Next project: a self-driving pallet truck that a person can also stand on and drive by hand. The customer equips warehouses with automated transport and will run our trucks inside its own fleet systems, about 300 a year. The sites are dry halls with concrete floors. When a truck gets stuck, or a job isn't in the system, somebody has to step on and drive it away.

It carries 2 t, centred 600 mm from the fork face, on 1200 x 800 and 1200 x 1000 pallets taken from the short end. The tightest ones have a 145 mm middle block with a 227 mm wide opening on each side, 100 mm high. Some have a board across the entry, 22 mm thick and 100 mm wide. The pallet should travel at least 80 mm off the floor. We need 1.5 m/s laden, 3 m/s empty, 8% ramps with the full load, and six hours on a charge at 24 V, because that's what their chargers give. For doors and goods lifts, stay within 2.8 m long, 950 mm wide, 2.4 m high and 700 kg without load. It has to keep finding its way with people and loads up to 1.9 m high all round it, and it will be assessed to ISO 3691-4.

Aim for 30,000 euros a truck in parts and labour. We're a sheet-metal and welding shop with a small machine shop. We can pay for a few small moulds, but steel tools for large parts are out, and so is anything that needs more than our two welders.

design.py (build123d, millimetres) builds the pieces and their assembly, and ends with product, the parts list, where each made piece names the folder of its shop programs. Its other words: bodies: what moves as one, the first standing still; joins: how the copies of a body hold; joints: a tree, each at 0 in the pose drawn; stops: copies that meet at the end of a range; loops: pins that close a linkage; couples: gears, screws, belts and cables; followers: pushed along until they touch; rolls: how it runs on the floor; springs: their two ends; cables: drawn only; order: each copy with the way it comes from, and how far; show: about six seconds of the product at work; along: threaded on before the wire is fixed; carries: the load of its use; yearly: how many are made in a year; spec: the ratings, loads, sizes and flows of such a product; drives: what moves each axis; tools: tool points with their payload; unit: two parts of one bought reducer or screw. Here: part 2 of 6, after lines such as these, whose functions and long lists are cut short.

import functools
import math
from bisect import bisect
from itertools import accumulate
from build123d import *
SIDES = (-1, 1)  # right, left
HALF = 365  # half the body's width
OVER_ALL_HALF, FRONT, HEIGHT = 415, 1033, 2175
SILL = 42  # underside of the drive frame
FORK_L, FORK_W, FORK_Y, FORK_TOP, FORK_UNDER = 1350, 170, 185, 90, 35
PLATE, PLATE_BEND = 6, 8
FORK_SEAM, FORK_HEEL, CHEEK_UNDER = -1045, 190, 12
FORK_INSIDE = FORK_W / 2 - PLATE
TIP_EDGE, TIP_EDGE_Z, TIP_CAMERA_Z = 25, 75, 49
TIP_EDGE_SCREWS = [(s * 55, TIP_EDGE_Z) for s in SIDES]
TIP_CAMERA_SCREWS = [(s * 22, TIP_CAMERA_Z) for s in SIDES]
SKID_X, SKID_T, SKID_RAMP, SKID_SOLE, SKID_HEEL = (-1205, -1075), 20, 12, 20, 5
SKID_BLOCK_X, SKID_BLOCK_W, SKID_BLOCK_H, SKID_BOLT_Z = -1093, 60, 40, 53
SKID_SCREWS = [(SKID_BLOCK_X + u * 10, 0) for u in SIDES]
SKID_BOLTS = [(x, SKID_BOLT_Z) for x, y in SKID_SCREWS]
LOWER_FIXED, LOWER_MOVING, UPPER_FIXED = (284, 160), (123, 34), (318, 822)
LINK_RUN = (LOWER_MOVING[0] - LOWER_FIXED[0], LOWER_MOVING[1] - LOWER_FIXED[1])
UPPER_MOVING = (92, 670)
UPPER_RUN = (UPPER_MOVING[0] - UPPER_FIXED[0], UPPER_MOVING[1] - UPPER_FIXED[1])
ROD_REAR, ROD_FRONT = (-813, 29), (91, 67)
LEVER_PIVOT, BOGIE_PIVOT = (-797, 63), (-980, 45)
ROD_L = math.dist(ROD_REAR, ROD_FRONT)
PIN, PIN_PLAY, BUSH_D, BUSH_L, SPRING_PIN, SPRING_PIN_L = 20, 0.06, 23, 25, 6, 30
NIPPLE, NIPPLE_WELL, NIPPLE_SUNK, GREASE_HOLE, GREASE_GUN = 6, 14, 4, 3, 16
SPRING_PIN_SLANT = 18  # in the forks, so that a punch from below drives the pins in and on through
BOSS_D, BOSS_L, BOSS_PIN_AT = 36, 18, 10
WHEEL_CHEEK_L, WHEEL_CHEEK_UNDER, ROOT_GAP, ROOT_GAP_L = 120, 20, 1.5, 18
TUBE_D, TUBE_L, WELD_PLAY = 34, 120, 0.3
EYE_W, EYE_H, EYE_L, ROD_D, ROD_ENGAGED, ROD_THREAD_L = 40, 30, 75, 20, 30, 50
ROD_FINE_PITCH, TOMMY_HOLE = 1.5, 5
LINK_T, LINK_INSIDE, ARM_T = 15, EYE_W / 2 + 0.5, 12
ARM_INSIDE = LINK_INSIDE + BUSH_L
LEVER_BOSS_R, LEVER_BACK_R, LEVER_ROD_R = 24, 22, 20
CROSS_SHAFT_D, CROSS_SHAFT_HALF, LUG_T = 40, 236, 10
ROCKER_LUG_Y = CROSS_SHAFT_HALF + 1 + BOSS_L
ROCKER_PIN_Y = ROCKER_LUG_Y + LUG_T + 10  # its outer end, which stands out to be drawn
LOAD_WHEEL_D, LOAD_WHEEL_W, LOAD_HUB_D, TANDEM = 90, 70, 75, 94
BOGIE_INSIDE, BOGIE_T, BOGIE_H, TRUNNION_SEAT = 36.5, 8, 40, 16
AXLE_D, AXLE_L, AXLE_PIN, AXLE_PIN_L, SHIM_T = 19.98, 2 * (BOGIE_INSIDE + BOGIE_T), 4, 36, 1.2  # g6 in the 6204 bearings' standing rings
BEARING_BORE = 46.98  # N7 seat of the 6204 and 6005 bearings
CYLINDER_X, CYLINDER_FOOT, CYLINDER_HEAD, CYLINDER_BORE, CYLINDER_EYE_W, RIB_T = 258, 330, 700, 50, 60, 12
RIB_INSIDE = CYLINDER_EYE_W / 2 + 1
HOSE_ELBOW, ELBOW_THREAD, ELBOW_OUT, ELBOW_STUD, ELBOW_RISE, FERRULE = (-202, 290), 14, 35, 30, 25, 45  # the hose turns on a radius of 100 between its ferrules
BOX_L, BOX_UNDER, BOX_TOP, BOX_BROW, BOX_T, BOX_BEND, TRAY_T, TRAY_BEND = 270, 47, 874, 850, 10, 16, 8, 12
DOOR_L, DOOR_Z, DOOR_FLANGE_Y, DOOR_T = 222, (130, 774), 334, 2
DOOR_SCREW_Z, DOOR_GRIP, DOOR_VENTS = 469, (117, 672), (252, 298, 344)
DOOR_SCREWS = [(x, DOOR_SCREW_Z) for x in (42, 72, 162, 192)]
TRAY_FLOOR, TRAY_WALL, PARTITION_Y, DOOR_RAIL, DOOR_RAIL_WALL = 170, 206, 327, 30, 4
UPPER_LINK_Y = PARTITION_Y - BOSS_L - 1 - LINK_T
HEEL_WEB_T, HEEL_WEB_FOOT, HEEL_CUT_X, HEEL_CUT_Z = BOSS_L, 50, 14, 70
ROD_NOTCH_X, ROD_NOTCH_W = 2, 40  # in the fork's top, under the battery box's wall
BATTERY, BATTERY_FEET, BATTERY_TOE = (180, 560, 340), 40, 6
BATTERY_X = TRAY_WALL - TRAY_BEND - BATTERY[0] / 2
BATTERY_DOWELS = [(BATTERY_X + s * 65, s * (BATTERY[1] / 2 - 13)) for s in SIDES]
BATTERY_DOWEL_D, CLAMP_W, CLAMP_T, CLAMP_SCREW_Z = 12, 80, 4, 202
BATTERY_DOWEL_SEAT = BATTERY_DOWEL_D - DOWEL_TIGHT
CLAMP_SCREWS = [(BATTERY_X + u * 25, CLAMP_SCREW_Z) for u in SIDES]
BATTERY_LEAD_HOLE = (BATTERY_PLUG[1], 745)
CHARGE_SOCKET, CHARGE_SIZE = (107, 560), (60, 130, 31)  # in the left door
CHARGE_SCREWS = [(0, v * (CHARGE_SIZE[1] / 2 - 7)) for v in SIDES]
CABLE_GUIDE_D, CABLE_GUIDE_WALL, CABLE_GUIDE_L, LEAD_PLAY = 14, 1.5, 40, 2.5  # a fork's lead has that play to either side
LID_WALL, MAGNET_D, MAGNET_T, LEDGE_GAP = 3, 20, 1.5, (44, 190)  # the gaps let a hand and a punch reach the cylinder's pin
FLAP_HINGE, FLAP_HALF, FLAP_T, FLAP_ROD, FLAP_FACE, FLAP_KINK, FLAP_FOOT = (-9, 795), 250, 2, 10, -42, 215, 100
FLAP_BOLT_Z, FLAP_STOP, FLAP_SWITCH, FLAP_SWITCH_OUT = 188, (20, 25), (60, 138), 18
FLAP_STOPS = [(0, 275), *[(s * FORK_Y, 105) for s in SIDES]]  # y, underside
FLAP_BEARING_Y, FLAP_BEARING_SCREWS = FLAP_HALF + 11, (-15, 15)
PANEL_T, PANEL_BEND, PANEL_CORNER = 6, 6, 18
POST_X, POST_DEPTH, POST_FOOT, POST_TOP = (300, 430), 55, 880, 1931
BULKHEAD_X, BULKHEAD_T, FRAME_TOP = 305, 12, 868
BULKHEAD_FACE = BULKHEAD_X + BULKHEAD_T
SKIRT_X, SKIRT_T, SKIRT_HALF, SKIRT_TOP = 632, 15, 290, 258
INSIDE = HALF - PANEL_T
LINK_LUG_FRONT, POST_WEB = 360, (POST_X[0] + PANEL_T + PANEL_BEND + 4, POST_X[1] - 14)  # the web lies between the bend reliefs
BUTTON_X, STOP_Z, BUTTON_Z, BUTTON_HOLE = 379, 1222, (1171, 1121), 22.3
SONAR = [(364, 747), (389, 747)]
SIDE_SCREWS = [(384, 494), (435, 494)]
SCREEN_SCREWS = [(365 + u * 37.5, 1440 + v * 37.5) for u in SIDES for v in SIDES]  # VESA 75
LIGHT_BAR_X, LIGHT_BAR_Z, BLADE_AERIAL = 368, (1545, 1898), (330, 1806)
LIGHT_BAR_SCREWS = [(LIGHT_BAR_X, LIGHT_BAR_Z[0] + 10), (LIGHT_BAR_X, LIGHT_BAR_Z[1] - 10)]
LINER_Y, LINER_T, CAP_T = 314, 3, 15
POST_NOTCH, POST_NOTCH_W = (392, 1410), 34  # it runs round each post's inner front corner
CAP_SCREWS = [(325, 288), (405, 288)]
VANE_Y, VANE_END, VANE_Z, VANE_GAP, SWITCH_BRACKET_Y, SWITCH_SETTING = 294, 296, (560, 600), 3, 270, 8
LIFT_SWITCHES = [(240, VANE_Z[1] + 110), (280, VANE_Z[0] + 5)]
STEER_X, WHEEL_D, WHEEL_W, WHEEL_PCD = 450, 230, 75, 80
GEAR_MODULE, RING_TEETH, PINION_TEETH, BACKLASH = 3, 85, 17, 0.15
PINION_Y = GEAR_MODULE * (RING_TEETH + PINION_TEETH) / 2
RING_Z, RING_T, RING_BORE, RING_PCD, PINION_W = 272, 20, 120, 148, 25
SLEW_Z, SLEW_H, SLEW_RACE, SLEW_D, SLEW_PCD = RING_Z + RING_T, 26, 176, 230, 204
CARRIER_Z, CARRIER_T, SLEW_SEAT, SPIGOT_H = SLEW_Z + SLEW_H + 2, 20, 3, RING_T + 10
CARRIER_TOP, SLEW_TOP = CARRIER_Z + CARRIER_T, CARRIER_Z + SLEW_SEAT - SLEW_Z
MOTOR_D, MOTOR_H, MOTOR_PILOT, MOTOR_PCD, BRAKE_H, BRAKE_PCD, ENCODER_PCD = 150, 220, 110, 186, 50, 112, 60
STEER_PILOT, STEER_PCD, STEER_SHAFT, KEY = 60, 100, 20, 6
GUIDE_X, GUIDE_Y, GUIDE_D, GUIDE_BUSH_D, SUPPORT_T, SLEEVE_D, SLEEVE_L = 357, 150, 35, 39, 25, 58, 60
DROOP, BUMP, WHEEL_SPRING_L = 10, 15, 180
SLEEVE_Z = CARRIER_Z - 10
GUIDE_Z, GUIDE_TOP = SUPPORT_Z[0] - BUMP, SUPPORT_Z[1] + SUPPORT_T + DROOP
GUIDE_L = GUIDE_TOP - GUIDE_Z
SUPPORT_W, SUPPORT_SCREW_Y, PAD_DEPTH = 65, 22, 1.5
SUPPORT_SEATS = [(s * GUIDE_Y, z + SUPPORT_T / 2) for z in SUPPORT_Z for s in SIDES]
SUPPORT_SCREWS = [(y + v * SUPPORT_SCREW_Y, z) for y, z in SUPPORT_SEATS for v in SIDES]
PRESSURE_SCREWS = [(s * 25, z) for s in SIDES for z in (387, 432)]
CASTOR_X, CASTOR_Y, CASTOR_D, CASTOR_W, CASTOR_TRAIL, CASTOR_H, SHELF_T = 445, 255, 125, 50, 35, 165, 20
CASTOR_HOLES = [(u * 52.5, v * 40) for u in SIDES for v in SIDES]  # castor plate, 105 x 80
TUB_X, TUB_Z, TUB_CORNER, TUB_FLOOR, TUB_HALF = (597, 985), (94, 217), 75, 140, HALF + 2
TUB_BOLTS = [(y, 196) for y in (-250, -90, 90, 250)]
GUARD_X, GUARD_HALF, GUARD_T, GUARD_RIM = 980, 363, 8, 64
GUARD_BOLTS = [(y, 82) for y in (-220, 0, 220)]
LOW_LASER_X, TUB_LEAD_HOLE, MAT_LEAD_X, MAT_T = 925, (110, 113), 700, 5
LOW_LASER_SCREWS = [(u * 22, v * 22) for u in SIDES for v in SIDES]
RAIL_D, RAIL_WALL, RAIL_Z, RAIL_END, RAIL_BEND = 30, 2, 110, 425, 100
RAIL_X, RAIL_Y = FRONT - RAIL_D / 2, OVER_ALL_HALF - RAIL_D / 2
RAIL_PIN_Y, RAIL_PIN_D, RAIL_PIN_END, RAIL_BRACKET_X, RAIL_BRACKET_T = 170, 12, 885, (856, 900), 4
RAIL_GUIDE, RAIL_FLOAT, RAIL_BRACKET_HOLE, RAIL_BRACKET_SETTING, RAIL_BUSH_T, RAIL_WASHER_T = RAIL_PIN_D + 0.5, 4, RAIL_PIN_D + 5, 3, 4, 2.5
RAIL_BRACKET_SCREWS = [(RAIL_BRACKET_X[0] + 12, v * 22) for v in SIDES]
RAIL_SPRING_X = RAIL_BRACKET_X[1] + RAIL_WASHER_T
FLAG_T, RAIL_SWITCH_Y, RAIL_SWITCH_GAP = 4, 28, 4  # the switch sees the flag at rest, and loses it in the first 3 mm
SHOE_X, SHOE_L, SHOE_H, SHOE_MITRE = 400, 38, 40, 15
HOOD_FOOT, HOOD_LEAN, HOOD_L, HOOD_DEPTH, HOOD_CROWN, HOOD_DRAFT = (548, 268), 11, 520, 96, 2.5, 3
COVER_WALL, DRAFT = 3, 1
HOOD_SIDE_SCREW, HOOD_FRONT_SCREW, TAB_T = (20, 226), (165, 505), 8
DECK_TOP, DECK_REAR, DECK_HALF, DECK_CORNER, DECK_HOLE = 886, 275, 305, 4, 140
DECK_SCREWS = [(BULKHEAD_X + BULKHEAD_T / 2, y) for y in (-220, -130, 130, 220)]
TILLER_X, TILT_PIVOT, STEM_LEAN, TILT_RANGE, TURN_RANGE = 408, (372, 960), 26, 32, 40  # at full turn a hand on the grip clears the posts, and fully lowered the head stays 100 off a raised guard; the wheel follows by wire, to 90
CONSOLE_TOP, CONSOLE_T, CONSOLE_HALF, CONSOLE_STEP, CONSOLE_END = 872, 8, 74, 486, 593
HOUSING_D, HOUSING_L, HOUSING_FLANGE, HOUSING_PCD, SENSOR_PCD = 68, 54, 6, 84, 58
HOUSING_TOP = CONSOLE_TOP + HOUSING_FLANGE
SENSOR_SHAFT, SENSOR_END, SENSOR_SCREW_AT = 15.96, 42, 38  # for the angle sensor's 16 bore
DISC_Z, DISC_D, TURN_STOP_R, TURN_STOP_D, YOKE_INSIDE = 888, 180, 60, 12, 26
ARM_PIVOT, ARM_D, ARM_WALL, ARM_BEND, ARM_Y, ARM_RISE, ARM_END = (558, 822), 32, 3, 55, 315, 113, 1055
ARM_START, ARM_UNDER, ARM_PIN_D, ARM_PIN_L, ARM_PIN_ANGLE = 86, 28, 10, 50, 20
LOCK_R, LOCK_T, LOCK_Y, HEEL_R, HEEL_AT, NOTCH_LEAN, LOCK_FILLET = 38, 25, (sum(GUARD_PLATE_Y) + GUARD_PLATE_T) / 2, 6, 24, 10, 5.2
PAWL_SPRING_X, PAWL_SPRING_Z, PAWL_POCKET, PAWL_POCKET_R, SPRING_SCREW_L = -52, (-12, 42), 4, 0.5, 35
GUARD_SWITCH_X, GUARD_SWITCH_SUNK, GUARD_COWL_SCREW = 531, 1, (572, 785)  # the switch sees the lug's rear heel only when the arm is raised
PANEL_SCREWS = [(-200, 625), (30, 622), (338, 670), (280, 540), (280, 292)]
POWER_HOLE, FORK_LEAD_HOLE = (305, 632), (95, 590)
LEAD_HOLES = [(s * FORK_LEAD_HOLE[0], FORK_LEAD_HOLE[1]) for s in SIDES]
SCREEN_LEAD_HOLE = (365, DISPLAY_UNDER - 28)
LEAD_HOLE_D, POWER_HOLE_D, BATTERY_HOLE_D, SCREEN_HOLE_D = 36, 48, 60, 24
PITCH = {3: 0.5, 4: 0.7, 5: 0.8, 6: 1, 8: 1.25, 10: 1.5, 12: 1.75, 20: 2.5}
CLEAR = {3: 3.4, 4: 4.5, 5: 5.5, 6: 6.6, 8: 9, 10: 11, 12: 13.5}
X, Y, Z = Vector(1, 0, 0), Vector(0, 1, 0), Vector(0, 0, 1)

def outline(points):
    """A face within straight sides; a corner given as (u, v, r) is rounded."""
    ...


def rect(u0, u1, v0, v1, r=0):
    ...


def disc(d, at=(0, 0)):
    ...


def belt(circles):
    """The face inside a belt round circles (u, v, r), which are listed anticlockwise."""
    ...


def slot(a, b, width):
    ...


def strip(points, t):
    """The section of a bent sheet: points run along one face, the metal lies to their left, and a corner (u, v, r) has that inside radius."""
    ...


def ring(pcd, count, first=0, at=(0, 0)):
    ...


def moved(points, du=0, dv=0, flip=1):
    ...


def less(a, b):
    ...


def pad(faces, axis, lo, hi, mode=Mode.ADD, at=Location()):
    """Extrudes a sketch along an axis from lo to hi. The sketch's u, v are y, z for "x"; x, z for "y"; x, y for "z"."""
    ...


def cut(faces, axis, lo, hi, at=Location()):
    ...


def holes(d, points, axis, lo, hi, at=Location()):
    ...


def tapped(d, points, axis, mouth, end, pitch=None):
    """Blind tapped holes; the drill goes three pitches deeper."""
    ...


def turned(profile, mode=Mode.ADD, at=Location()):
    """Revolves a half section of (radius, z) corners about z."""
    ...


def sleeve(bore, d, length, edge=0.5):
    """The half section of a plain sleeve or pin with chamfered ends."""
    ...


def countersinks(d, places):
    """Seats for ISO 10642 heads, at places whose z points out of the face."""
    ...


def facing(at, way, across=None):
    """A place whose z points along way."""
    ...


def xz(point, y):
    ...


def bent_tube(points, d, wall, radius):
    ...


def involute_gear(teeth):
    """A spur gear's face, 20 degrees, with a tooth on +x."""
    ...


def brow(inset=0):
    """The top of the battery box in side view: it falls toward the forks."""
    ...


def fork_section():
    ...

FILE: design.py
def make_fork():
    under, low = FORK_UNDER, CHEEK_UNDER
    side = [(FORK_SEAM, FORK_TOP), (FORK_SEAM, under), (-925, low, 150), (-755, low, 150), (-640, under, 150), (62, under), (76, low, 8), (152, low, 8), (170, under), (FORK_HEEL, under),
            (FORK_HEEL, HEEL_CUT_Z), (HEEL_CUT_X, HEEL_CUT_Z, PLATE), (HEEL_CUT_X, FORK_TOP)]
    with BuildPart() as p:
        pad(fork_section(), "x", FORK_SEAM, FORK_HEEL)
        pad(outline(side), "y", -FORK_W, FORK_W, Mode.INTERSECT)
        windows = [rect(FORK_SEAM - 20, -884, -50, 50, 10)]
        windows += [slot(*[(x, s * (ARM_INSIDE + ARM_T / 2)) for x in (-820, -782)], 15) for s in SIDES]  # the lever's arms rise into these
        windows += [rect(ROD_NOTCH_X, FORK_HEEL, -ROD_NOTCH_W / 2, ROD_NOTCH_W / 2, PLATE)]  # the rod and its front jam nut rise into this
        cut(windows, "z", FORK_TOP - PLATE, FORK_TOP)
        holes(PIN, [LEVER_PIVOT, LOWER_MOVING], "y", -FORK_W, FORK_W)
        holes(GREASE_GUN, [ROD_REAR], "y", -FORK_W, FORK_W)  # way for the grease gun
    return p.part


def slanted(pivot):
    """A place on a fork pin's axis whose x points along its spring pin."""
    return Pos(xz(pivot, 0)) * Rot(0, -SPRING_PIN_SLANT, 0)


def make_wheel_cheek():
    """It doubles the fork's wall round the lever's boss, and is welded to both. At each mouth of the spring pin's hole the weld lies flush, in a root gap"""
    x, half = LEVER_PIVOT[0], WHEEL_CHEEK_L / 2
    with BuildPart() as p:
        pad(rect(x - half, x + half, WHEEL_CHEEK_UNDER, FORK_TOP - PLATE - PLATE_BEND, 10), "y", -PLATE / 2, PLATE / 2)
        holes(BOSS_D + WELD_PLAY, [LEVER_PIVOT], "y", -PLATE, PLATE)
        cut(disc(BOSS_D + 2 * ROOT_GAP) & rect(-BOSS_D, BOSS_D, -ROOT_GAP_L / 2, ROOT_GAP_L / 2), "y", -PLATE, PLATE, slanted(LEVER_PIVOT))
        cut(slot(ROD_REAR, (ROD_REAR[0], 0), GREASE_GUN), "y", -PLATE, PLATE)
    return p.part


def make_fork_nose():
    with BuildPart() as p:
        pad(fork_section(), "x", -FORK_L, FORK_SEAM)
        pad(rect(-FORK_L, FORK_SEAM, FORK_UNDER, FORK_TOP), "y", -FORK_W, FORK_W, Mode.INTERSECT)
        cut(rect(SKID_X[1] + 5, FORK_SEAM + 20, -38, 38, 10), "z", FORK_TOP - PLATE, FORK_TOP)
        holes(CLEAR[6], SKID_SCREWS, "z", FORK_TOP - PLATE, FORK_TOP)
        countersinks(6, [Pos(*at, FORK_TOP) for at in SKID_SCREWS])
        cut(rect(-FORK_L + 10, -FORK_L + 18, 42, 57, 2), "y", -FORK_W, FORK_W)
    return p.part


def skid_edge():
    """The skid's underside, from its toe to its heel."""
    (toe, heel), low = SKID_X, CHEEK_UNDER
    return [(toe, low + (heel - SKID_SOLE - toe) * math.tan(math.radians(SKID_RAMP))), (heel - SKID_SOLE, low), (heel - SKID_HEEL, low), (heel, low + SKID_HEEL)]


def make_entry_skid():
    """It bears on the fork's top, and rides up a pallet's 22 mm bottom board ahead of the load wheels"""
    (toe, heel), top = SKID_X, FORK_TOP - PLATE
    with BuildPart() as p:
        pad(outline([*skid_edge(), (heel, top), (toe, top)]), "y", -SKID_T / 2, SKID_T / 2)
        holes(CLEAR[6], SKID_BOLTS, "y", -SKID_T, SKID_T)
    return p.part


def make_skid_block():
    """The skid is bolted to its inboard side"""
    top, half, side = FORK_TOP - PLATE, SKID_X[1] - SKID_BLOCK_X, SKID_BLOCK_W / 2
    with BuildPart() as p:
        pad(rect(-half, half, -side, side), "z", top - SKID_BLOCK_H, top)
        tapped(6, moved(SKID_SCREWS, -SKID_BLOCK_X), "z", top, top - 17)
        tapped(6, moved(SKID_BOLTS, -SKID_BLOCK_X), "y", side, side - 18)
    return p.part


def make_tip_plate():
    top = FORK_TOP - PLATE
    with BuildPart() as p:
        pad(outline([(-FORK_INSIDE, FORK_UNDER), (FORK_INSIDE, FORK_UNDER), (FORK_INSIDE, top, PLATE_BEND), (-FORK_INSIDE, top, PLATE_BEND)]), "x", 0, PLATE)
        cut(slot((-6, TIP_CAMERA_Z), (6, TIP_CAMERA_Z), 14), "x", 0, PLATE)
        holes(CLEAR[5], TIP_EDGE_SCREWS, "x", 0, PLATE)
        holes(7, [(0, TIP_EDGE_Z)], "x", 0, PLATE)
        holes(CLEAR[4], TIP_CAMERA_SCREWS, "x", 0, PLATE)
    return p.part


def make_battery_box():
    half = FORK_W / 2
    with BuildPart() as p:
        pad(strip([(BOX_L, HALF), (0, HALF, BOX_BEND), (0, -HALF, BOX_BEND), (BOX_L, -HALF)], BOX_T), "z", BOX_UNDER, BOX_TOP)
        cut(outline([(-5, BOX_BROW), (BOX_BEND + BOX_T, BOX_BROW), *brow()[1::-1], (BOX_L + 30, 900), (-5, 900)]), "y", -HALF, HALF)
        for s in SIDES:
            cut(outline([(-5, DOOR_Z[0]), (DOOR_L, DOOR_Z[0], 6), (DOOR_L, DOOR_Z[1], 6), (-5, DOOR_Z[1])]), "y", s * DOOR_FLANGE_Y, s * HALF)
            cut(rect(s * FORK_Y - half, s * FORK_Y + half, 0, FORK_TOP, PLATE + PLATE_BEND), "x", 0, BOX_T)
        holes(6, [(s * FLAP_BEARING_Y, FLAP_HINGE[1] + v) for s in SIDES for v in FLAP_BEARING_SCREWS], "x", 0, BOX_T)
        holes(10, [(0, FLAP_BOLT_Z)], "x", 0, BOX_T)
        holes(12, [FLAP_SWITCH], "x", 0, BOX_T)
    return p.part


def make_tray():
    """Floor, front wall and lid ledge of the battery's room"""
    under, wall, ledge = TRAY_FLOOR - TRAY_T, TRAY_WALL + TRAY_T, BOX_TOP - LID_WALL - MAGNET_T - TRAY_T
    with BuildPart() as p:
        pad(strip([(BOX_T, under), (wall, under, TRAY_BEND), (wall, ledge, TRAY_BEND), (BOX_L - 4, ledge)], TRAY_T), "y", BOX_T - HALF, HALF - BOX_T)
        cut([rect(s * (UPPER_LINK_Y + LINK_T / 2) - 14, s * (UPPER_LINK_Y + LINK_T / 2) + 14, 655, 785, 6) for s in SIDES], "x", TRAY_WALL, wall)
        holes(BATTERY_HOLE_D, [BATTERY_LEAD_HOLE], "x", TRAY_WALL, wall)
        cut([rect(s * LEDGE_GAP[0], s * LEDGE_GAP[1], ledge - TRAY_BEND - 10, BOX_TOP + 20, 6) for s in SIDES], "x", TRAY_WALL, BOX_L)
        holes(BATTERY_DOWEL_SEAT, BATTERY_DOWELS, "z", under, TRAY_FLOOR)
    return p.part


def make_partition():
    with BuildPart() as p:
        pad(outline([(BOX_T, TRAY_FLOOR), (TRAY_WALL - 12, TRAY_FLOOR), (TRAY_WALL, TRAY_FLOOR + 12), (TRAY_WALL, 850), (TRAY_WALL - 20, BOX_TOP), (BOX_T, BOX_TOP)]), "y", 0, PLATE)
        pad(outline([(-27, 0), (BOX_L + 30, 0), *brow(LID_WALL)]), "y", 0, PLATE, Mode.INTERSECT)
        cut([rect(50, 165, 225, 400, 20), rect(50, 165, 510, 610, 20)], "y", 0, PLATE)
        holes(PIN, [UPPER_MOVING], "y", 0, PLATE)
        holes(5, moved(CHARGE_SCREWS, *CHARGE_SOCKET), "y", 0, PLATE)
        cut(rect(BATTERY_X - CLAMP_W / 2 - 4, BATTERY_X + CLAMP_W / 2 + 4, TRAY_FLOOR - 10, TRAY_FLOOR + BATTERY_TOE + 2 * CLAMP_T + 3, 3), "y", 0, PLATE)
        holes(6, CLAMP_SCREWS, "y", 0, PLATE)
    return p.part


def make_battery_clamp():
    """Fitted through the door, it reaches under the partition and holds the battery's toe down"""
    toe, face = TRAY_FLOOR + BATTERY_TOE, PARTITION_Y + PLATE + CLAMP_T
    with BuildPart() as p:
        pad(strip([(BATTERY[1] / 2 - 22, toe), (face, toe, CLAMP_T), (face, CLAMP_SCREW_Z + 12)], CLAMP_T), "x", -CLAMP_W / 2, CLAMP_W / 2)
        holes(CLEAR[6], moved(CLAMP_SCREWS, -BATTERY_X), "y", face - CLAMP_T, face)
    return p.part


def make_cable_guide():
    """A length of tube; the lead is tied at its mouth"""
    with BuildPart() as p:
        pad(disc(CABLE_GUIDE_D) - disc(CABLE_GUIDE_D - 2 * CABLE_GUIDE_WALL), "z", 0, CABLE_GUIDE_L)
    return p.part


def make_door_rail():
    """Box section 30 x 30 x 4"""
    half, room = DOOR_RAIL / 2, DOOR_RAIL / 2 - DOOR_RAIL_WALL
    with BuildPart() as p:
        pad(rect(-half, half, -half, half, DOOR_RAIL_WALL + 1) - rect(-room, room, -room, room, 1), "x", BOX_BEND + BOX_T, TRAY_WALL - 2)
        holes(4, [(x, 0) for x, z in DOOR_SCREWS], "y", 0, half)
    return p.part


def make_heel_web():
    """It lies against the fork's wall, bears the heel pin in its foot and rises to the tray. The foot's flanks are square to the spring pin, whose way is free at both ends"""
    (x, z), lean = LOWER_MOVING, math.tan(math.radians(SPRING_PIN_SLANT))
    end, top, under, low, throat = FORK_HEEL - 4, TRAY_FLOOR - TRAY_T, FORK_UNDER + PLATE, CHEEK_UNDER + PLATE, 51
    foot = [(x + u * HEEL_WEB_FOOT / 2 - (v - z) * lean, v, r) for u, v, r in ((-1, under, 10), (-1, low, 5), (1, low, 8), (1, throat, 6))]
    with BuildPart() as p:
        pad(outline([(BOX_T, top), (BOX_T, FORK_TOP), (HEEL_CUT_X, FORK_TOP), (HEEL_CUT_X, under, 10), *foot, (end, throat + (end - foot[-1][0]) * lean), (end, top)]), "y", -HEEL_WEB_T / 2, HEEL_WEB_T / 2)
        holes(PIN, [LOWER_MOVING], "y", -HEEL_WEB_T, HEEL_WEB_T)
        holes(SPRING_PIN, [(0, 0)], "x", -HEEL_WEB_FOOT, HEEL_WEB_FOOT, slanted(LOWER_MOVING))
    return p.part


def make_ram_rib():
    wall = TRAY_WALL + TRAY_T
    with BuildPart() as p:
        pad(outline([(wall, 450), (wall + 14, 450), (CYLINDER_X + 28, CYLINDER_HEAD - 15, 30), (CYLINDER_X + 28, CYLINDER_HEAD + 40, 30), (wall + 18, 845), (wall, 845)]), "y", -RIB_T / 2, RIB_T / 2)
        holes(PIN, [(CYLINDER_X, CYLINDER_HEAD)], "y", -RIB_T, RIB_T)
    return p.part


def make_lift_vane():
    with BuildPart() as p:
        pad(rect(TRAY_WALL + TRAY_T, VANE_END, *VANE_Z), "y", -PLATE / 2, PLATE / 2)
    return p.part


def make_pivot_boss():
    """z = 0 is welded to a wall, in the groove that its chamfer leaves"""
    r, bore = BOSS_D / 2, PIN / 2
    with BuildPart() as p:
        turned([(bore, 0), (r - 5, 0), (r, 5), (r, BOSS_L - 0.5), (r - 0.5, BOSS_L), (bore + 0.5, BOSS_L), (bore, BOSS_L - 0.5)])
        holes(SPRING_PIN, [(0, BOSS_PIN_AT)], "x", -r, r)
    return p.part


def hand_hole(room=0):
    u, v = 70 + 2 * room, 19 + room
    return outline([(-u, 0, 9 + room), (-33, -v, 90), (33, -v, 90), (u, 0, 9 + room), (33, v, 90), (-33, v, 90)])


def make_door(side):
    vent = [(-62, 9, 1.5), (-56, -4, 6), (56, -4, 6), (62, 9, 1.5), (50, 3, 6), (-50, 3, 6)]
    with BuildPart() as p:
        pad(strip([(DOOR_L - 1, HALF), (0, HALF, BOX_BEND + BOX_T - DOOR_T), (0, DOOR_FLANGE_Y + 1)], DOOR_T), "z", DOOR_Z[0] + 1, DOOR_Z[1] - 1)
        pad(outline([(-5, DOOR_Z[0] + 1), (DOOR_L - 1, DOOR_Z[0] + 1, 5), (DOOR_L - 1, DOOR_Z[1] - 1, 5), (-5, DOOR_Z[1] - 1)]), "y", 0, HALF, Mode.INTERSECT)
        cut([hand_hole().moved(Pos(DOOR_GRIP)), *[outline(moved(vent, DOOR_GRIP[0], z)) for z in DOOR_VENTS]], "y", HALF - DOOR_T, HALF)
        holes(CLEAR[4], DOOR_SCREWS, "y", HALF - DOOR_T, HALF)
        if side < 0:
            mirror(about=Plane.XZ, mode=Mode.REPLACE)
        else:
            cut(charge_mouth(2).moved(Pos(CHARGE_SOCKET)), "y", HALF - DOOR_T, HALF)
    return p.part


def charge_mouth(room=0):
    u, v = CHARGE_SIZE[0] / 2 - 4 + room, CHARGE_SIZE[1] / 2 - 20 + room
    return rect(-u, u, -v, v, 5 + room)


def make_right_door():
    return make_door(-1)


def make_left_door():
    return make_door(1)


def lean_to(point, offset):
    """The lean from upright of a line through this point that passes the flap's hinge at offset."""
    reach = less(FLAP_HINGE, point)
    return math.atan2(*reach) - math.asin(offset / math.hypot(*reach))


# The pallet flap leans out from its rod; FLAP_SWING is the angle at which its foot meets the stops
FLAP_LEAN = lean_to((FLAP_FACE + FLAP_T, FLAP_KINK), FLAP_ROD / 2)
FLAP_SWING = -math.degrees(lean_to((-FLAP_STOP[0], FLAP_STOPS[1][1]), FLAP_HINGE[0] - FLAP_FACE - FLAP_T))


def make_flap():
    top = Vector(*FLAP_HINGE) + Vector(-FLAP_ROD / 2, 4).rotate(Axis.Z, -math.degrees(FLAP_LEAN))
    with BuildPart() as p:
        pad(strip([(FLAP_FACE + FLAP_T, FLAP_FOOT), (FLAP_FACE + FLAP_T, FLAP_KINK, FLAP_T), (top.X, top.Y)], FLAP_T), "y", -FLAP_HALF, FLAP_HALF)
        holes(CLEAR[8], [(0, FLAP_BOLT_Z)], "x", FLAP_FACE, 0)
    return p.part


def make_flap_rod():
    with BuildPart() as p:
        turned(sleeve(0, FLAP_ROD, 2 * FLAP_BEARING_Y + 20, 1))
    return p.part


def make_flap_bearing():
    with BuildPart() as p:
        pad(rect(-18, 0, -23, 23), "y", -10, 10)
        holes(FLAP_ROD + 0.2, [(FLAP_HINGE[0], 0)], "y", -10, 10)
        holes(CLEAR[6], [(0, v) for v in FLAP_BEARING_SCREWS], "x", -18, 0)
    return p.part


def make_flap_stop():
    with BuildPart() as p:
        pad(rect(-FLAP_STOP[0], 0, 0, FLAP_STOP[1]), "y", -30, 30)
    return p.part


# ---------------------------------------------------------------- linkage and load wheels

def make_pivot_tube():
    with BuildPart() as p:
        turned(sleeve(BUSH_D, TUBE_D, TUBE_L))
    return p.part


def make_lever_arm():
    """Only its boss rises into the fork's slot; its back stays clear under the fork's top"""
    wheels, rod = less(BOGIE_PIVOT, LEVER_PIVOT), less(ROD_REAR, LEVER_PIVOT)
    with BuildPart() as p:
        pad(belt([(0, 0, LEVER_BACK_R), (*wheels, 19), (*rod, LEVER_ROD_R)]) + belt([(0, 0, LEVER_BOSS_R), (*rod, LEVER_ROD_R)]), "y", -ARM_T / 2, ARM_T / 2)
        holes(TUBE_D + WELD_PLAY, [(0, 0)], "y", -ARM_T, ARM_T)
        holes(BUSH_D, [wheels], "y", -ARM_T, ARM_T)
        holes(BUSH_D + 1, [rod], "y", -ARM_T, ARM_T)  # way for the reamer, the rod's pin and its nipple
        holes(PIN + 1, moved([wheels], TANDEM / 2), "y", -ARM_T, ARM_T)  # way for the inner axle
    return p.part


def make_lever_lug():
    """It saddles the lever's tube from below, to stay under the fork's top, and is welded to the arm beside it"""
    rod = less(ROD_REAR, LEVER_PIVOT)
    with BuildPart() as p:
        pad(belt([(0, 0, 28), (*rod, 20)]), "y", -BUSH_L / 2, BUSH_L / 2)
        cut(outline([(-50, 22), (50, -22), (50, 50), (-50, 50)]), "y", -BUSH_L, BUSH_L)
        holes(TUBE_D, [(0, 0)], "y", -BUSH_L, BUSH_L)
        holes(BUSH_D, [rod], "y", -BUSH_L, BUSH_L)
    return p.part


def make_link_plate():
    """The three-pin lower link, about its pivot on the drive frame."""
    rod = less(ROD_FRONT, LOWER_FIXED)
    with BuildPart() as p:
        pad(belt([(0, 0, 29), (*rod, 20), (*LINK_RUN, 24)]), "y", -BUSH_L / 2, BUSH_L / 2)
        holes(CROSS_SHAFT_D + WELD_PLAY, [(0, 0)], "y", -BUSH_L, BUSH_L)
        holes(TUBE_D + WELD_PLAY, [LINK_RUN], "y", -BUSH_L, BUSH_L)
        holes(BUSH_D, [rod], "y", -BUSH_L, BUSH_L)
    return p.part


def make_cross_shaft():
    with BuildPart() as p:
        pad(disc(CROSS_SHAFT_D), "z", -CROSS_SHAFT_HALF, CROSS_SHAFT_HALF)
        for s in SIDES:
            holes(BUSH_D, [(0, 0)], "z", s * CROSS_SHAFT_HALF, s * (CROSS_SHAFT_HALF - BUSH_L - 3))
    return p.part


def make_upper_link():
    with BuildPart() as p:
        pad(slot((0, 0), UPPER_RUN, 42), "y", -LINK_T / 2, LINK_T / 2)
        holes(BUSH_D, [(0, 0), UPPER_RUN], "y", -LINK_T, LINK_T)
    return p.part


def rod_eye(pitch):
    r = EYE_H / 2
    with BuildPart() as p:
        pad(outline([(-r, -r, r), (EYE_L, -r), (EYE_L, r), (-r, r, r)]), "y", -EYE_W / 2, EYE_W / 2)
        holes(PIN, [(0, 0)], "y", -EYE_W, EYE_W)
        holes(SPRING_PIN, [(0, 0)], "z", -r, r)
        tapped(ROD_D, [(0, 0)], "x", EYE_L, EYE_L - ROD_ENGAGED - 10, pitch)
    return p.part


def make_rear_eye():
    return rod_eye(PITCH[ROD_D])


def make_front_eye():
    return rod_eye(ROD_FINE_PITCH)


PULL_ROD_L = round(ROD_L - 2 * (EYE_L - ROD_ENGAGED))


def make_pull_rod():
    """M20 at the rear and M20 x 1.5 at the front: a turn with a tommy bar sets its length by 1 mm, and so levels the fork"""
    with BuildPart() as p:
        turned(sleeve(0, ROD_D, PULL_ROD_L, 1.5))
        holes(TOMMY_HOLE, [(0, PULL_ROD_L - 160)], "x", -ROD_D, ROD_D)
    return p.part


def link_pin(length, cross_hole, head=0, grease=(), neutral="x"):
    """grease: for each nipple, the face that takes it and where its way comes out, which is along the neutral axis of the pin's bending."""
    r = (PIN - PIN_PLAY) / 2
    with BuildPart() as p:
        turned([(0, -head), (13.5, -head), (14, 0.5 - head), (14, 0), (r, 0), (r, length - 1), (r - 1, length), (0, length)] if head else sleeve(0, 2 * r, length, 1))
        holes(SPRING_PIN, [(0, cross_hole)], "x", -r, r)
        for end, outlet in grease:
            way = math.copysign(1, outlet - end)
            holes(NIPPLE, [(0, 0)], "z", end, end + 7 * way)
            holes(NIPPLE - PITCH[NIPPLE], [(0, 0)], "z", end, outlet + 3 * way)
            holes(GREASE_HOLE, [(0, outlet)], neutral, -r, r)
    return p.part

def make_fork_pin():
    """It sits in both walls of the fork and both bosses or heel webs, and bears 43 kN along x. Its grease fills the tube between the two bushes."""
    outlet = (FORK_W - TUBE_L) / 2 + BUSH_L + GREASE_HOLE
    with BuildPart() as p:
        add(link_pin(FORK_W, FORK_W - PLATE - BOSS_PIN_AT, grease=[(NIPPLE_SUNK, outlet)], neutral="y"))
        holes(NIPPLE_WELL, [(0, 0)], "z", 0, NIPPLE_SUNK)
    return p.part


def make_rod_pin():
    """A rod's 41 kN presses its two bushes with 41 MPa"""
    length = 2 * ARM_INSIDE
    return link_pin(length, ARM_INSIDE, grease=[(0, BUSH_L / 2), (length, length - BUSH_L / 2)])


def make_rocker_pin():
    return link_pin(ROCKER_PIN_Y - CROSS_SHAFT_HALF + BUSH_L, ROCKER_PIN_Y - ROCKER_LUG_Y + BOSS_PIN_AT)


def make_cylinder_pin():
    return link_pin(2 * (RIB_INSIDE + RIB_T) + BOSS_L, BOSS_L - BOSS_PIN_AT)


def make_link_pin():
    return link_pin(PARTITION_Y + PLATE - UPPER_LINK_Y + 0.5, PARTITION_Y - BOSS_PIN_AT - UPPER_LINK_Y + 0.5, 4)


def make_bogie_plate():
    """Both axles pass through it in reamed bores; z = 0 faces the wheels."""
    ends = [(u * TANDEM / 2, 0) for u in SIDES]
    with BuildPart() as p:
        pad(slot(*ends, BOGIE_H), "z", 0, BOGIE_T)
        holes(TRUNNION_SEAT, [(0, 0)], "z", 0, BOGIE_T)
        holes(PIN, ends, "z", 0, BOGIE_T)
        holes(AXLE_PIN, moved(ends, 0, BOGIE_T / 2), "y", -BOGIE_H, BOGIE_H)
    return p.part


def make_trunnion():
    """Its spigot is plug-welded into the bogie plate and dressed flush"""
    seat, r, end = (TRUNNION_SEAT - WELD_PLAY) / 2, (PIN - PIN_PLAY) / 2, ARM_INSIDE + ARM_T - BOGIE_INSIDE
    with BuildPart() as p:
        turned([(0, 0), (seat - 0.5, 0), (seat, 0.5), (seat, BOGIE_T), (r, BOGIE_T), (r, end - 0.5), (r - 0.5, end), (0, end)])
    return p.part


BEARING_SEAT = LOAD_WHEEL_W / 2 - 14  # 6204: 20 x 47 x 14


def make_axle():
    """It sits in both bogie plates at its full diameter, and a spring pin keeps each end"""
    with BuildPart() as p:
        turned(sleeve(0, AXLE_D, AXLE_L))
        holes(AXLE_PIN, [(0, BOGIE_T / 2), (0, AXLE_L - BOGIE_T / 2)], "x", -AXLE_D, AXLE_D)
    return p.part


# ---------------------------------------------------------------- drive frame and gantry: a weldment

def rim_x(z):
    return HOOD_FOOT[0] - (z - HOOD_FOOT[1]) * math.tan(math.radians(HOOD_LEAN))


def make_side_panel(side):
    """The side of the drive frame, which rises into a gantry post."""
    rear, front = POST_X
    chamfer_in, relief = 23, FRAME_TOP
    flange = Location(xz(LOWER_FIXED, HALF - rear + LOWER_FIXED[0]), (0, 0, 45))
    with BuildPart() as p:
        pad(strip([(SKIRT_X, SKIRT_HALF), (SKIRT_X, HALF, PANEL_CORNER), (rear, HALF, PANEL_BEND), (rear - chamfer_in, HALF - chamfer_in)], PANEL_T), "z", SILL, POST_FOOT)
        edge = [(SKIRT_X + 5, SKIRT_TOP), (HOOD_FOOT[0] + 2, SKIRT_TOP), (rim_x(relief), relief), (POST_WEB[1], relief), (POST_WEB[1], POST_FOOT), (POST_WEB[0], POST_FOOT), (POST_WEB[0], relief), (rear - 40, relief)]
        pad(outline([(rear - 40, SILL), (SKIRT_X + 5, SILL), *edge]), "y", 0, HALF, Mode.INTERSECT)
        pad(strip([(front, HALF - POST_DEPTH), (front, HALF, PANEL_BEND), (rear, HALF, PANEL_BEND), (rear, HALF - POST_DEPTH)], PANEL_T), "z", POST_FOOT, POST_TOP)
        cut(slot(*[(HALF - POST_DEPTH + y, POST_NOTCH[1]) for y in (-10, 12)], POST_NOTCH_W), "x", front - PANEL_T, front)
        through = ("y", INSIDE, HALF)
        cut([slot((334, z), (425, z - 34), 9) for z in (394, 424, 454)], *through)
        holes(22, [UPPER_FIXED], *through)
        holes(18, SONAR, *through)
        holes(CLEAR[8], SIDE_SCREWS, *through)
        countersinks(8, [facing(xz(at, HALF), Y) for at in SIDE_SCREWS])
        holes(BUTTON_HOLE, [(BUTTON_X, z) for z in (STOP_Z, *BUTTON_Z)[:3 if side < 0 else 1]], *through)
        holes(4, LIGHT_BAR_SCREWS, *through)
        holes(10, [(LIGHT_BAR_X, LIGHT_BAR_Z[1] - 40)], *through)
        holes(5, [(318, 637), (318, 677), (332, 96), (428, 136), (469, 124)], *through)
        cut(slot((-20, 0), (4.5, 0), PIN + 2), "y", -10, 10, flange)  # straight way for the reamer and the lower link's pin
        if side < 0:
            holes(5, SCREEN_SCREWS, *through)
            holes(SCREEN_HOLE_D, [SCREEN_LEAD_HOLE], *through)
            holes(12, [BLADE_AERIAL], *through)
            mirror(about=Plane.XZ, mode=Mode.REPLACE)
    return p.part


def make_right_side():
    return make_side_panel(-1)


def make_left_side():
    return make_side_panel(1)


def make_post_foot():
    """The post's flanges and liner are welded on it, and it on side, bulkhead and link lug; its ears fill the bend reliefs"""
    (rear, front), inner, corner, half = POST_X, HALF - POST_DEPTH, PANEL_T + PANEL_BEND, (POST_FOOT - FRAME_TOP) / 2
    with BuildPart() as p:
        pad(outline([(rear, inner), (front, inner), (front, HALF, corner), (POST_WEB[1], HALF), (POST_WEB[1], INSIDE), (POST_WEB[0], INSIDE), (POST_WEB[0], HALF), (rear, HALF, corner)]), "z", -half, half)
        cut(rect(LINK_LUG_FRONT + 2, front - 8, inner + 9, INSIDE - 8, 8), "z", -half, half)
    return p.part


def make_post_liner():
    """Closes the post over its cables; the window reaches the buttons' nuts."""
    with BuildPart() as p:
        pad(rect(POST_X[0] + PANEL_T, POST_X[1] - PANEL_T, POST_FOOT, POST_TOP - CAP_T), "y", -LINER_T / 2, LINER_T / 2)
        cut(slot((BUTTON_X, BUTTON_Z[1]), (BUTTON_X, STOP_Z), 44), "y", -LINER_T, LINER_T)
        holes(36, [(337, 985), (337, 1845)], "y", -LINER_T, LINER_T)
        cut(slot(POST_NOTCH, (POST_X[1], POST_NOTCH[1]), POST_NOTCH_W), "y", -LINER_T, LINER_T)
    return p.part


def make_post_cap():
    rear, front = POST_X[0] + PANEL_T, POST_X[1] - PANEL_T
    with BuildPart() as p:
        pad(outline(moved([(rear, 265, 10), (front, 265, 10), (front, INSIDE, PANEL_BEND), (rear, INSIDE, PANEL_BEND)], -sum(POST_X) / 2)), "z", -CAP_T / 2, CAP_T / 2)
        cut(rect(-24, 24, LINER_Y + LINER_T, INSIDE - 12, 8), "z", -CAP_T, CAP_T)
        holes(12, moved(CAP_SCREWS, -sum(POST_X) / 2), "z", -CAP_T, CAP_T)
    return p.part


def support_pad():
    return rect(-SUPPORT_W / 2 - 7, SUPPORT_W / 2 + 7, -SUPPORT_T / 2 - 7, SUPPORT_T / 2 + 7, 10)


def make_bulkhead():
    """Four pads, milled to one plane once its lugs are welded on, take the rod supports"""
    gate, notch, top = ROCKER_LUG_Y + LUG_T, PARTITION_Y + LUG_T, DECK_TOP - COVER_WALL
    half = [(gate, 205), (gate, SILL), (INSIDE, SILL), (INSIDE, FRAME_TOP), (notch, FRAME_TOP), (notch, 768), (UPPER_LINK_Y - 52, 768, 5), (UPPER_LINK_Y - 52, top, 5)]
    across = ("x", 0, BULKHEAD_T)
    with BuildPart() as p:
        pad(outline(half + [(-y, *rest) for y, *rest in half[::-1]]), *across)
        holes(POWER_HOLE_D, [POWER_HOLE], *across)
        holes(LEAD_HOLE_D, [*LEAD_HOLES, RETURN_HOLE], *across)
        holes(ELBOW_THREAD + 0.5, [HOSE_ELBOW], *across)
        holes(6, PANEL_SCREWS, *across)
        holes(8, PRESSURE_SCREWS, *across)
        holes(CLEAR[10], SUPPORT_SCREWS, *across)
        cut([support_pad().moved(Pos(at)) for at in SUPPORT_SEATS], "x", BULKHEAD_T - PAD_DEPTH, BULKHEAD_T)
        tapped(4, [(BULKHEAD_T / 2, y) for x, y in DECK_SCREWS], "z", top, top - 12)
    return p.part


def make_skirt():
    with BuildPart() as p:
        pad(rect(-SKIRT_HALF, SKIRT_HALF, SILL, SKIRT_TOP), "x", -SKIRT_T, 0)
        holes(10, TUB_BOLTS, "x", -SKIRT_T, 0)
        holes(8, GUARD_BOLTS, "x", -SKIRT_T, 0)
        holes(24, [TUB_LEAD_HOLE], "x", -SKIRT_T, 0)
    return p.part


def make_castor_shelf():
    front = SKIRT_X - SKIRT_T
    with BuildPart() as p:
        pad(outline([(BULKHEAD_FACE, INSIDE), (BULKHEAD_FACE, 270), (372, 192, 20), (front, 192), (front, INSIDE - 25), (front - 25, INSIDE)]), "z", -SHELF_T / 2, SHELF_T / 2)
        holes(10, moved(CASTOR_HOLES, CASTOR_X, CASTOR_Y), "z", -SHELF_T, SHELF_T)
    return p.part


def make_rocker_lug():
    with BuildPart() as p:
        pad(outline([(BULKHEAD_FACE, 95), (BULKHEAD_FACE, 205), (LOWER_FIXED[0] - 28, 205, 25), (LOWER_FIXED[0] - 28, 135, 25)]), "y", -LUG_T / 2, LUG_T / 2)
        holes(PIN, [LOWER_FIXED], "y", -LUG_T, LUG_T)
    return p.part


def make_link_lug():
    with BuildPart() as p:
        pad(outline([(290, 768, 10), (LINK_LUG_FRONT, 768, 10), (LINK_LUG_FRONT, FRAME_TOP), (290, FRAME_TOP)]), "y", -LUG_T / 2, LUG_T / 2)
        holes(PIN, [UPPER_FIXED], "y", -LUG_T, LUG_T)
    return p.part


def make_switch_bracket():
    """Each switch is set in its slot, and to its gap, between two nuts"""
    (rear, top), (front, low) = LIFT_SWITCHES
    with BuildPart() as p:
        pad(outline([(BULKHEAD_X, low - 25), (BULKHEAD_X, top + 25), (rear - 15, top + 25, 8), (rear - 15, top - 25, 8), (front - 15, low - 25, 8)]), "y", -PLATE / 2, PLATE / 2)
        cut([slot((x, z - SWITCH_SETTING), (x, z + SWITCH_SETTING), 12.5) for x, z in LIFT_SWITCHES], "y", -PLATE, PLATE)
    return p.part


def make_cylinder_lug():
    with BuildPart() as p:
        pad(outline([(BULKHEAD_X, 212), (BULKHEAD_X, 440), (BULKHEAD_X - 14, 440), (CYLINDER_X - 28, CYLINDER_FOOT + 18, 28), (CYLINDER_X - 28, CYLINDER_FOOT - 25, 28), (BULKHEAD_X - 14, 212)]), "y", -RIB_T / 2, RIB_T / 2)
        holes(PIN, [(CYLINDER_X, CYLINDER_FOOT)], "y", -RIB_T, RIB_T)
    return p.part


def make_rod_support():
    """Its screws have play, and are drawn tight with the rods in place"""
    back, half = BULKHEAD_FACE - PAD_DEPTH - GUIDE_X, SUPPORT_W / 2
    with BuildPart() as p:
        pad(rect(back, 28, -half, half), "z", 0, SUPPORT_T)
        holes(GUIDE_BUSH_D, [(0, 0)], "z", 0, SUPPORT_T)
        tapped(10, [(v * SUPPORT_SCREW_Y, SUPPORT_T / 2) for v in SIDES], "x", back, back + 18)
    return p.part


GUARD_FLOOR = ARM_PIVOT[1] - ARM_UNDER
TURN_STOP_ANGLE = TURN_RANGE + 2 * math.degrees(math.asin(TURN_STOP_D / 2 / TURN_STOP_R))
TURN_STOPS = [ring(2 * TURN_STOP_R, 1, s * TURN_STOP_ANGLE, (TILLER_X, 0))[0] for s in SIDES]


def make_console():
    """The tiller stands on its upper step, the guard arms on its lower one"""
    upper = ("z", CONSOLE_TOP - CONSOLE_T, CONSOLE_TOP)
    with BuildPart() as p:
        pad(strip([(CONSOLE_END, GUARD_FLOOR), (CONSOLE_STEP, GUARD_FLOOR, 10), (CONSOLE_STEP, CONSOLE_TOP, 10), (BULKHEAD_FACE, CONSOLE_TOP)], CONSOLE_T), "y", -CONSOLE_HALF, CONSOLE_HALF)
        holes(HOUSING_D + 0.3, [(TILLER_X, 0)], *upper)
        holes(6, ring(HOUSING_PCD, 4, 45, (TILLER_X, 0)), *upper)
        holes(TURN_STOP_D + WELD_PLAY, TURN_STOPS, *upper)
        for d, x in ((12, GUARD_SWITCH_X), (8, ARM_PIVOT[0] + PAWL_SPRING_X)):
            holes(d, [(x, s * LOCK_Y) for s in SIDES], "z", GUARD_FLOOR - CONSOLE_T, GUARD_FLOOR)
    return p.part


def make_console_cheek():
    with BuildPart() as p:
        pad(outline([(BULKHEAD_FACE, 772), (CONSOLE_END - 11, 772, 5), (CONSOLE_END - 6, 800, 5), (525, 800, 10), (490, CONSOLE_TOP - 4), (BULKHEAD_FACE, CONSOLE_TOP - 4)]), "y", -PLATE / 2, PLATE / 2)
        cut(rect(350, 465, 795, 842, 15), "y", -PLATE, PLATE)
        holes(5, [GUARD_COWL_SCREW], "y", -PLATE, PLATE)
    return p.part


def make_hood_tab():
    with BuildPart() as p:
        pad(outline([(0.3 - HOOD_SIDE_SCREW[0], -14), (11, -14, 5), (11, 14, 5), (0.3 - HOOD_SIDE_SCREW[0], 14)]), "y", -TAB_T / 2, TAB_T / 2)
        holes(8, [(0, 0)], "y", -TAB_T, TAB_T)
    return p.part


def make_hood_stay():
    root = CONSOLE_HALF + PLATE + 0.8
    with BuildPart() as p:
        pad(outline([(root, -12), (HOOD_FRONT_SCREW[0] + 14, -12, 5), (HOOD_FRONT_SCREW[0] + 14, 12, 5), (root, 12)]), "x", -TAB_T / 2, TAB_T / 2)
        holes(6, [(HOOD_FRONT_SCREW[0], 0)], "x", -TAB_T, TAB_T)
    return p.part


def make_rail_shoe():
    """Flat bar with a slanted back; its dowel guides the bumper's end."""
    wide = OVER_ALL_HALF - HALF
    run = wide / 2 * math.tan(math.radians(SHOE_MITRE))
    with BuildPart() as p:
        pad(outline([(-SHOE_L - run, 0), (0, 0), (0, wide), (run - SHOE_L, wide)]), "z", -SHOE_H / 2, SHOE_H / 2)
        holes(RAIL_PIN_D, [(RAIL_Y - HALF, 0)], "x", -2 * SHOE_L, 0)
    return p.part


# ---------------------------------------------------------------- drive unit

STEER_SCREWS = ring(STEER_PCD, 4, 45)


def make_carrier():
    ears = [(GUIDE_X - STEER_X, s * GUIDE_Y) for s in SIDES]
    through = ("z", 0, CARRIER_T)
    with BuildPart() as p:
        pad(belt([(0, 0, 120), (10, PINION_Y, 56), (*ears[1], 34), (*ears[0], 34)]), *through)
        holes(MOTOR_PILOT, [(0, 0)], *through)
        holes(SLEW_D, [(0, 0)], "z", 0, SLEW_SEAT)  # centres the slewing ring on the motor
        holes(STEER_PILOT, [(0, PINION_Y)], *through)
        holes(SLEEVE_D - 10, ears, *through)
        holes(CLEAR[10], ring(SLEW_PCD, 8, 22.5), *through)
        holes(8, ring(MOTOR_PCD, 4, 45), *through)
        holes(6, moved(STEER_SCREWS, 0, PINION_Y), *through)
    return p.part


SLEEVE_PIN_AT = 45


def make_guide_sleeve():
    """Its spigot is welded into the carrier, and both sleeves are then bored together; the spring sits on its head."""
    bore, spigot, r, shoulder = GUIDE_D / 2, (SLEEVE_D - 10 - WELD_PLAY) / 2, SLEEVE_D / 2, CARRIER_TOP - SLEEVE_Z
    with BuildPart() as p:
        turned([(bore, 0), (spigot - 1, 0), (spigot, 1), (spigot, shoulder), (r, shoulder), (r, SLEEVE_L - 0.5), (r - 0.5, SLEEVE_L), (bore + 0.5, SLEEVE_L), (bore, SLEEVE_L - 0.5)])
        holes(10, [(0, SLEEVE_PIN_AT)], "x", -r, r)
    return p.part


def make_guide_rod():
    """A washer on each end stops the travel. On the bench the upper one's screw bites 11 mm with the spring still free, and draws the support 18 mm down onto it."""
    with BuildPart() as p:
        turned(sleeve(0, GUIDE_D - PIN_PLAY, GUIDE_L, 1))
        holes(10, [(0, SLEEVE_Z + SLEEVE_PIN_AT - GUIDE_Z)], "x", -GUIDE_D, GUIDE_D)
        for end, way in ((0, 1), (GUIDE_L, -1)):
            tapped(12, [(0, 0)], "z", end, end + way * 33)
    return p.part


def make_stop_washer():
    with BuildPart() as p:
        pad(disc(52) - disc(CLEAR[12]), "z", 0, PLATE)
    return p.part


def coil(outer, wire, length):
    with BuildPart() as p:
        pad(disc(outer) - disc(outer - 2 * wire), "z", 0, length)
    return p.part


# Outside diameter, wire, fitted length, free length, active coils
WHEEL_SPRING = (58, 9, WHEEL_SPRING_L, 208, 10)
FLAP_SPRING = (14, 1.2, -FLAP_FACE - FLAP_T - 4, 48, 7)
BUMPER_SPRING = (18, 2, TUB_X[1] - PLATE - 9 - RAIL_SPRING_X, 83, 12)
GUARD_SPRING = (20, 3.5, PAWL_SPRING_Z[1] - PAWL_SPRING_Z[0], 67, 9)


def make_wheel_spring():
    return coil(*WHEEL_SPRING[:3])


def make_flap_spring():
    return coil(*FLAP_SPRING[:3])


def make_bumper_spring():
    return coil(*BUMPER_SPRING[:3])


def make_guard_spring():
    return coil(*GUARD_SPRING[:3])


def make_ring_gear():
    with BuildPart() as p:
        pad(involute_gear(RING_TEETH), "z", 0, RING_T)
        holes(RING_BORE, [(0, 0)], "z", 0, RING_T)
        holes(CLEAR[8], ring(RING_PCD, 8, 22.5), "z", 0, RING_T)
    return p.part


KEYWAY_TOP = STEER_SHAFT / 2 + 2.8  # DIN 6885


def make_steering_pinion():
    with BuildPart() as p:
        pad(involute_gear(PINION_TEETH), "z", 0, PINION_W)
        holes(STEER_SHAFT, [(0, 0)], "z", 0, PINION_W)
        cut(rect(0, KEYWAY_TOP, -KEY / 2, KEY / 2), "z", 0, PINION_W)
    return p.part


def make_pinion_washer():
    with BuildPart() as p:
        pad(disc(28) - disc(CLEAR[6]), "z", -3, 0)
    return p.part


# ---------------------------------------------------------------- tub and bumper

def round_front(rear, front, half, corner):
    return [(rear, -half), (front, -half, corner), (front, half, corner), (rear, half)]


def make_tub_wall():
    with BuildPart() as p:
        pad(strip(round_front(*TUB_X, TUB_HALF + PLATE, TUB_CORNER - PLATE), PLATE), "z", *TUB_Z)
        cut([disc(RAIL_GUIDE, (-RAIL_PIN_Y, RAIL_Z)), slot(*[(RAIL_PIN_Y + s * RAIL_FLOAT, RAIL_Z) for s in SIDES], RAIL_GUIDE)], "x", TUB_X[1] - PLATE, TUB_X[1])
    return p.part


def make_tub_floor():
    floor = ("z", TUB_FLOOR - PLATE, TUB_FLOOR)
    with BuildPart() as p:
        pad(strip([(SKIRT_X, TUB_Z[1]), (SKIRT_X, TUB_FLOOR - PLATE, PLATE_BEND), (TUB_X[1], TUB_FLOOR - PLATE)], PLATE), "y", -TUB_HALF, TUB_HALF)
        pad(outline(round_front(SKIRT_X, TUB_X[1] - PLATE, TUB_HALF, TUB_CORNER - PLATE)), "z", 0, TUB_Z[1], Mode.INTERSECT)
        holes(CLEAR[10], TUB_BOLTS, "x", SKIRT_X, SKIRT_X + PLATE)
        holes(5, [(x, s * RAIL_PIN_Y + y) for s in SIDES for x, y in RAIL_BRACKET_SCREWS], *floor)
        holes(12, [(MAT_LEAD_X, TUB_LEAD_HOLE[0])], *floor)
    return p.part


def mat_corners():
    return round_front(SKIRT_X + 16, TUB_X[1] - PLATE - 2, TUB_HALF - 2, TUB_CORNER - PLATE - 2)


def make_mat():
    with BuildPart() as p:
        pad(outline(mat_corners()), "z", 0, MAT_T)
    return p.part


def make_laser_guard():
    with BuildPart() as p:
        pad(strip([(SKIRT_X, 100), (SKIRT_X, SILL, 1.5 * GUARD_T), (GUARD_X, SILL)], GUARD_T), "y", -GUARD_HALF, GUARD_HALF)
        pad(outline(round_front(SKIRT_X, GUARD_X - GUARD_T, GUARD_HALF - GUARD_T, TUB_CORNER - GUARD_T)), "z", 0, 110, Mode.INTERSECT)
        holes(CLEAR[8], GUARD_BOLTS, "x", SKIRT_X, SKIRT_X + GUARD_T)
        holes(CLEAR[5], moved(LOW_LASER_SCREWS, LOW_LASER_X), "z", SILL, SILL + GUARD_T)
    return p.part


def make_guard_rim():
    with BuildPart() as p:
        pad(strip(round_front(SKIRT_X, GUARD_X, GUARD_HALF, TUB_CORNER - GUARD_T), GUARD_T), "z", SILL, GUARD_RIM)
    return p.part


RAIL_PATH = [(RAIL_END, -RAIL_Y, 0), (RAIL_X, -RAIL_Y, 0), (RAIL_X, RAIL_Y, 0), (RAIL_END, RAIL_Y, 0)]


def make_bumper_rail():
    with BuildPart() as p:
        bent_tube(RAIL_PATH, RAIL_D, RAIL_WALL, RAIL_BEND)
        holes(10, [(s * RAIL_PIN_Y, 0) for s in SIDES], "x", RAIL_X - RAIL_D, RAIL_X)
    return p.part


RAIL_PIN_STEP, RAIL_CROSS_PIN = TUB_X[1] - PLATE, -4.5


def make_bumper_pin():
    """z = 0 is flush with the inside of the tub's wall; a cross pin between two washers there stops the bumper and seats its spring"""
    r, nose = RAIL_PIN_D / 2, RAIL_X - RAIL_D / 2 - RAIL_PIN_STEP
    tail = RAIL_PIN_END - RAIL_PIN_STEP
    with BuildPart() as p:
        turned([(0, tail), (r - 1, tail), (r, tail + 1), (r, nose), (4.9, nose), (4.9, nose + 5.5), (4.4, nose + 6), (0, nose + 6)])
        holes(4, [(0, RAIL_CROSS_PIN)], "y", -r, r)
        tapped(6, [(0, 0)], "z", tail, tail + 12)
    return p.part


def make_bumper_flag():
    with BuildPart() as p:
        pad(rect(-10, RAIL_SWITCH_Y + 10, -10, 10, 4), "x", -FLAG_T, 0)
        holes(CLEAR[6], [(0, 0)], "x", -FLAG_T, 0)
    return p.part


def make_rail_bush():
    """Welded on the rail's end; its slot has 1 mm of play up and down on the dowel, and 4 to each side"""
    with BuildPart() as p:
        pad(disc(RAIL_D) - slot(*[(0, s * (RAIL_FLOAT - 1)) for s in SIDES], RAIL_PIN_D + 2), "z", -RAIL_BUSH_T, 0)
    return p.part


def make_bumper_bracket():
    """It is set to its pin by the slots; a loose washer over its hole seats the spring"""
    (rear, front), t, top = RAIL_BRACKET_X, RAIL_BRACKET_T, TUB_FLOOR - PLATE
    with BuildPart() as p:
        pad(strip([(front, 95), (front, top, t), (rear, top)], t), "y", -42, 42)
        cut([slot((x, y - RAIL_BRACKET_SETTING), (x, y + RAIL_BRACKET_SETTING), CLEAR[5]) for x, y in RAIL_BRACKET_SCREWS], "z", top - t, top)
        holes(RAIL_BRACKET_HOLE, [(0, RAIL_Z)], "x", front - t, front)
        holes(12, [(RAIL_SWITCH_Y, RAIL_Z)], "x", front - t, front)
    return p.part


# ---------------------------------------------------------------- tiller and guard arms

def make_tiller_housing():
    """Seats for two 6005 bearings, 25 x 47 x 12; z = 0 is its top"""
    r, flange, seat, low = HOUSING_D / 2, HOUSING_PCD / 2 + 8, BEARING_BORE / 2, -HOUSING_L
    with BuildPart() as p:
        turned([(24, 0), (flange - 0.5, 0), (flange, -0.5), (flange, -HOUSING_FLANGE), (r, -HOUSING_FLANGE), (r, low + 1), (r - 1, low), (24, low), (seat, low + 0.5), (seat, low + 12), (20.5, low + 12), (20.5, -12), (seat, -12), (seat, -0.5)])
        holes(CLEAR[6], ring(HOUSING_PCD, 4, 45), "z", -HOUSING_FLANGE, 0)
        tapped(4, ring(SENSOR_PCD, 2, 90), "z", low, low + 10)
    return p.part


def make_tiller_spindle():
    """Hollow for the tiller's lead; M20 for the nut; z = 0 is under its collar"""
    low, collar, r, end = -HOUSING_L, DISC_Z - HOUSING_TOP, SENSOR_SHAFT / 2, -HOUSING_L - SENSOR_END
    with BuildPart() as p:
        turned([(5, collar + PLATE), (12.4, collar + PLATE), (12.4, collar), (15.5, collar), (15.5, 0), (12.5, 0), (12.5, low + 1.5), (12, low + 1), (10, low + 1), (10, low - 15), (8.5, low - 16.5), (r, low - 16.5), (r, end + 0.5), (r - 0.5, end), (5, end)])
    return p.part
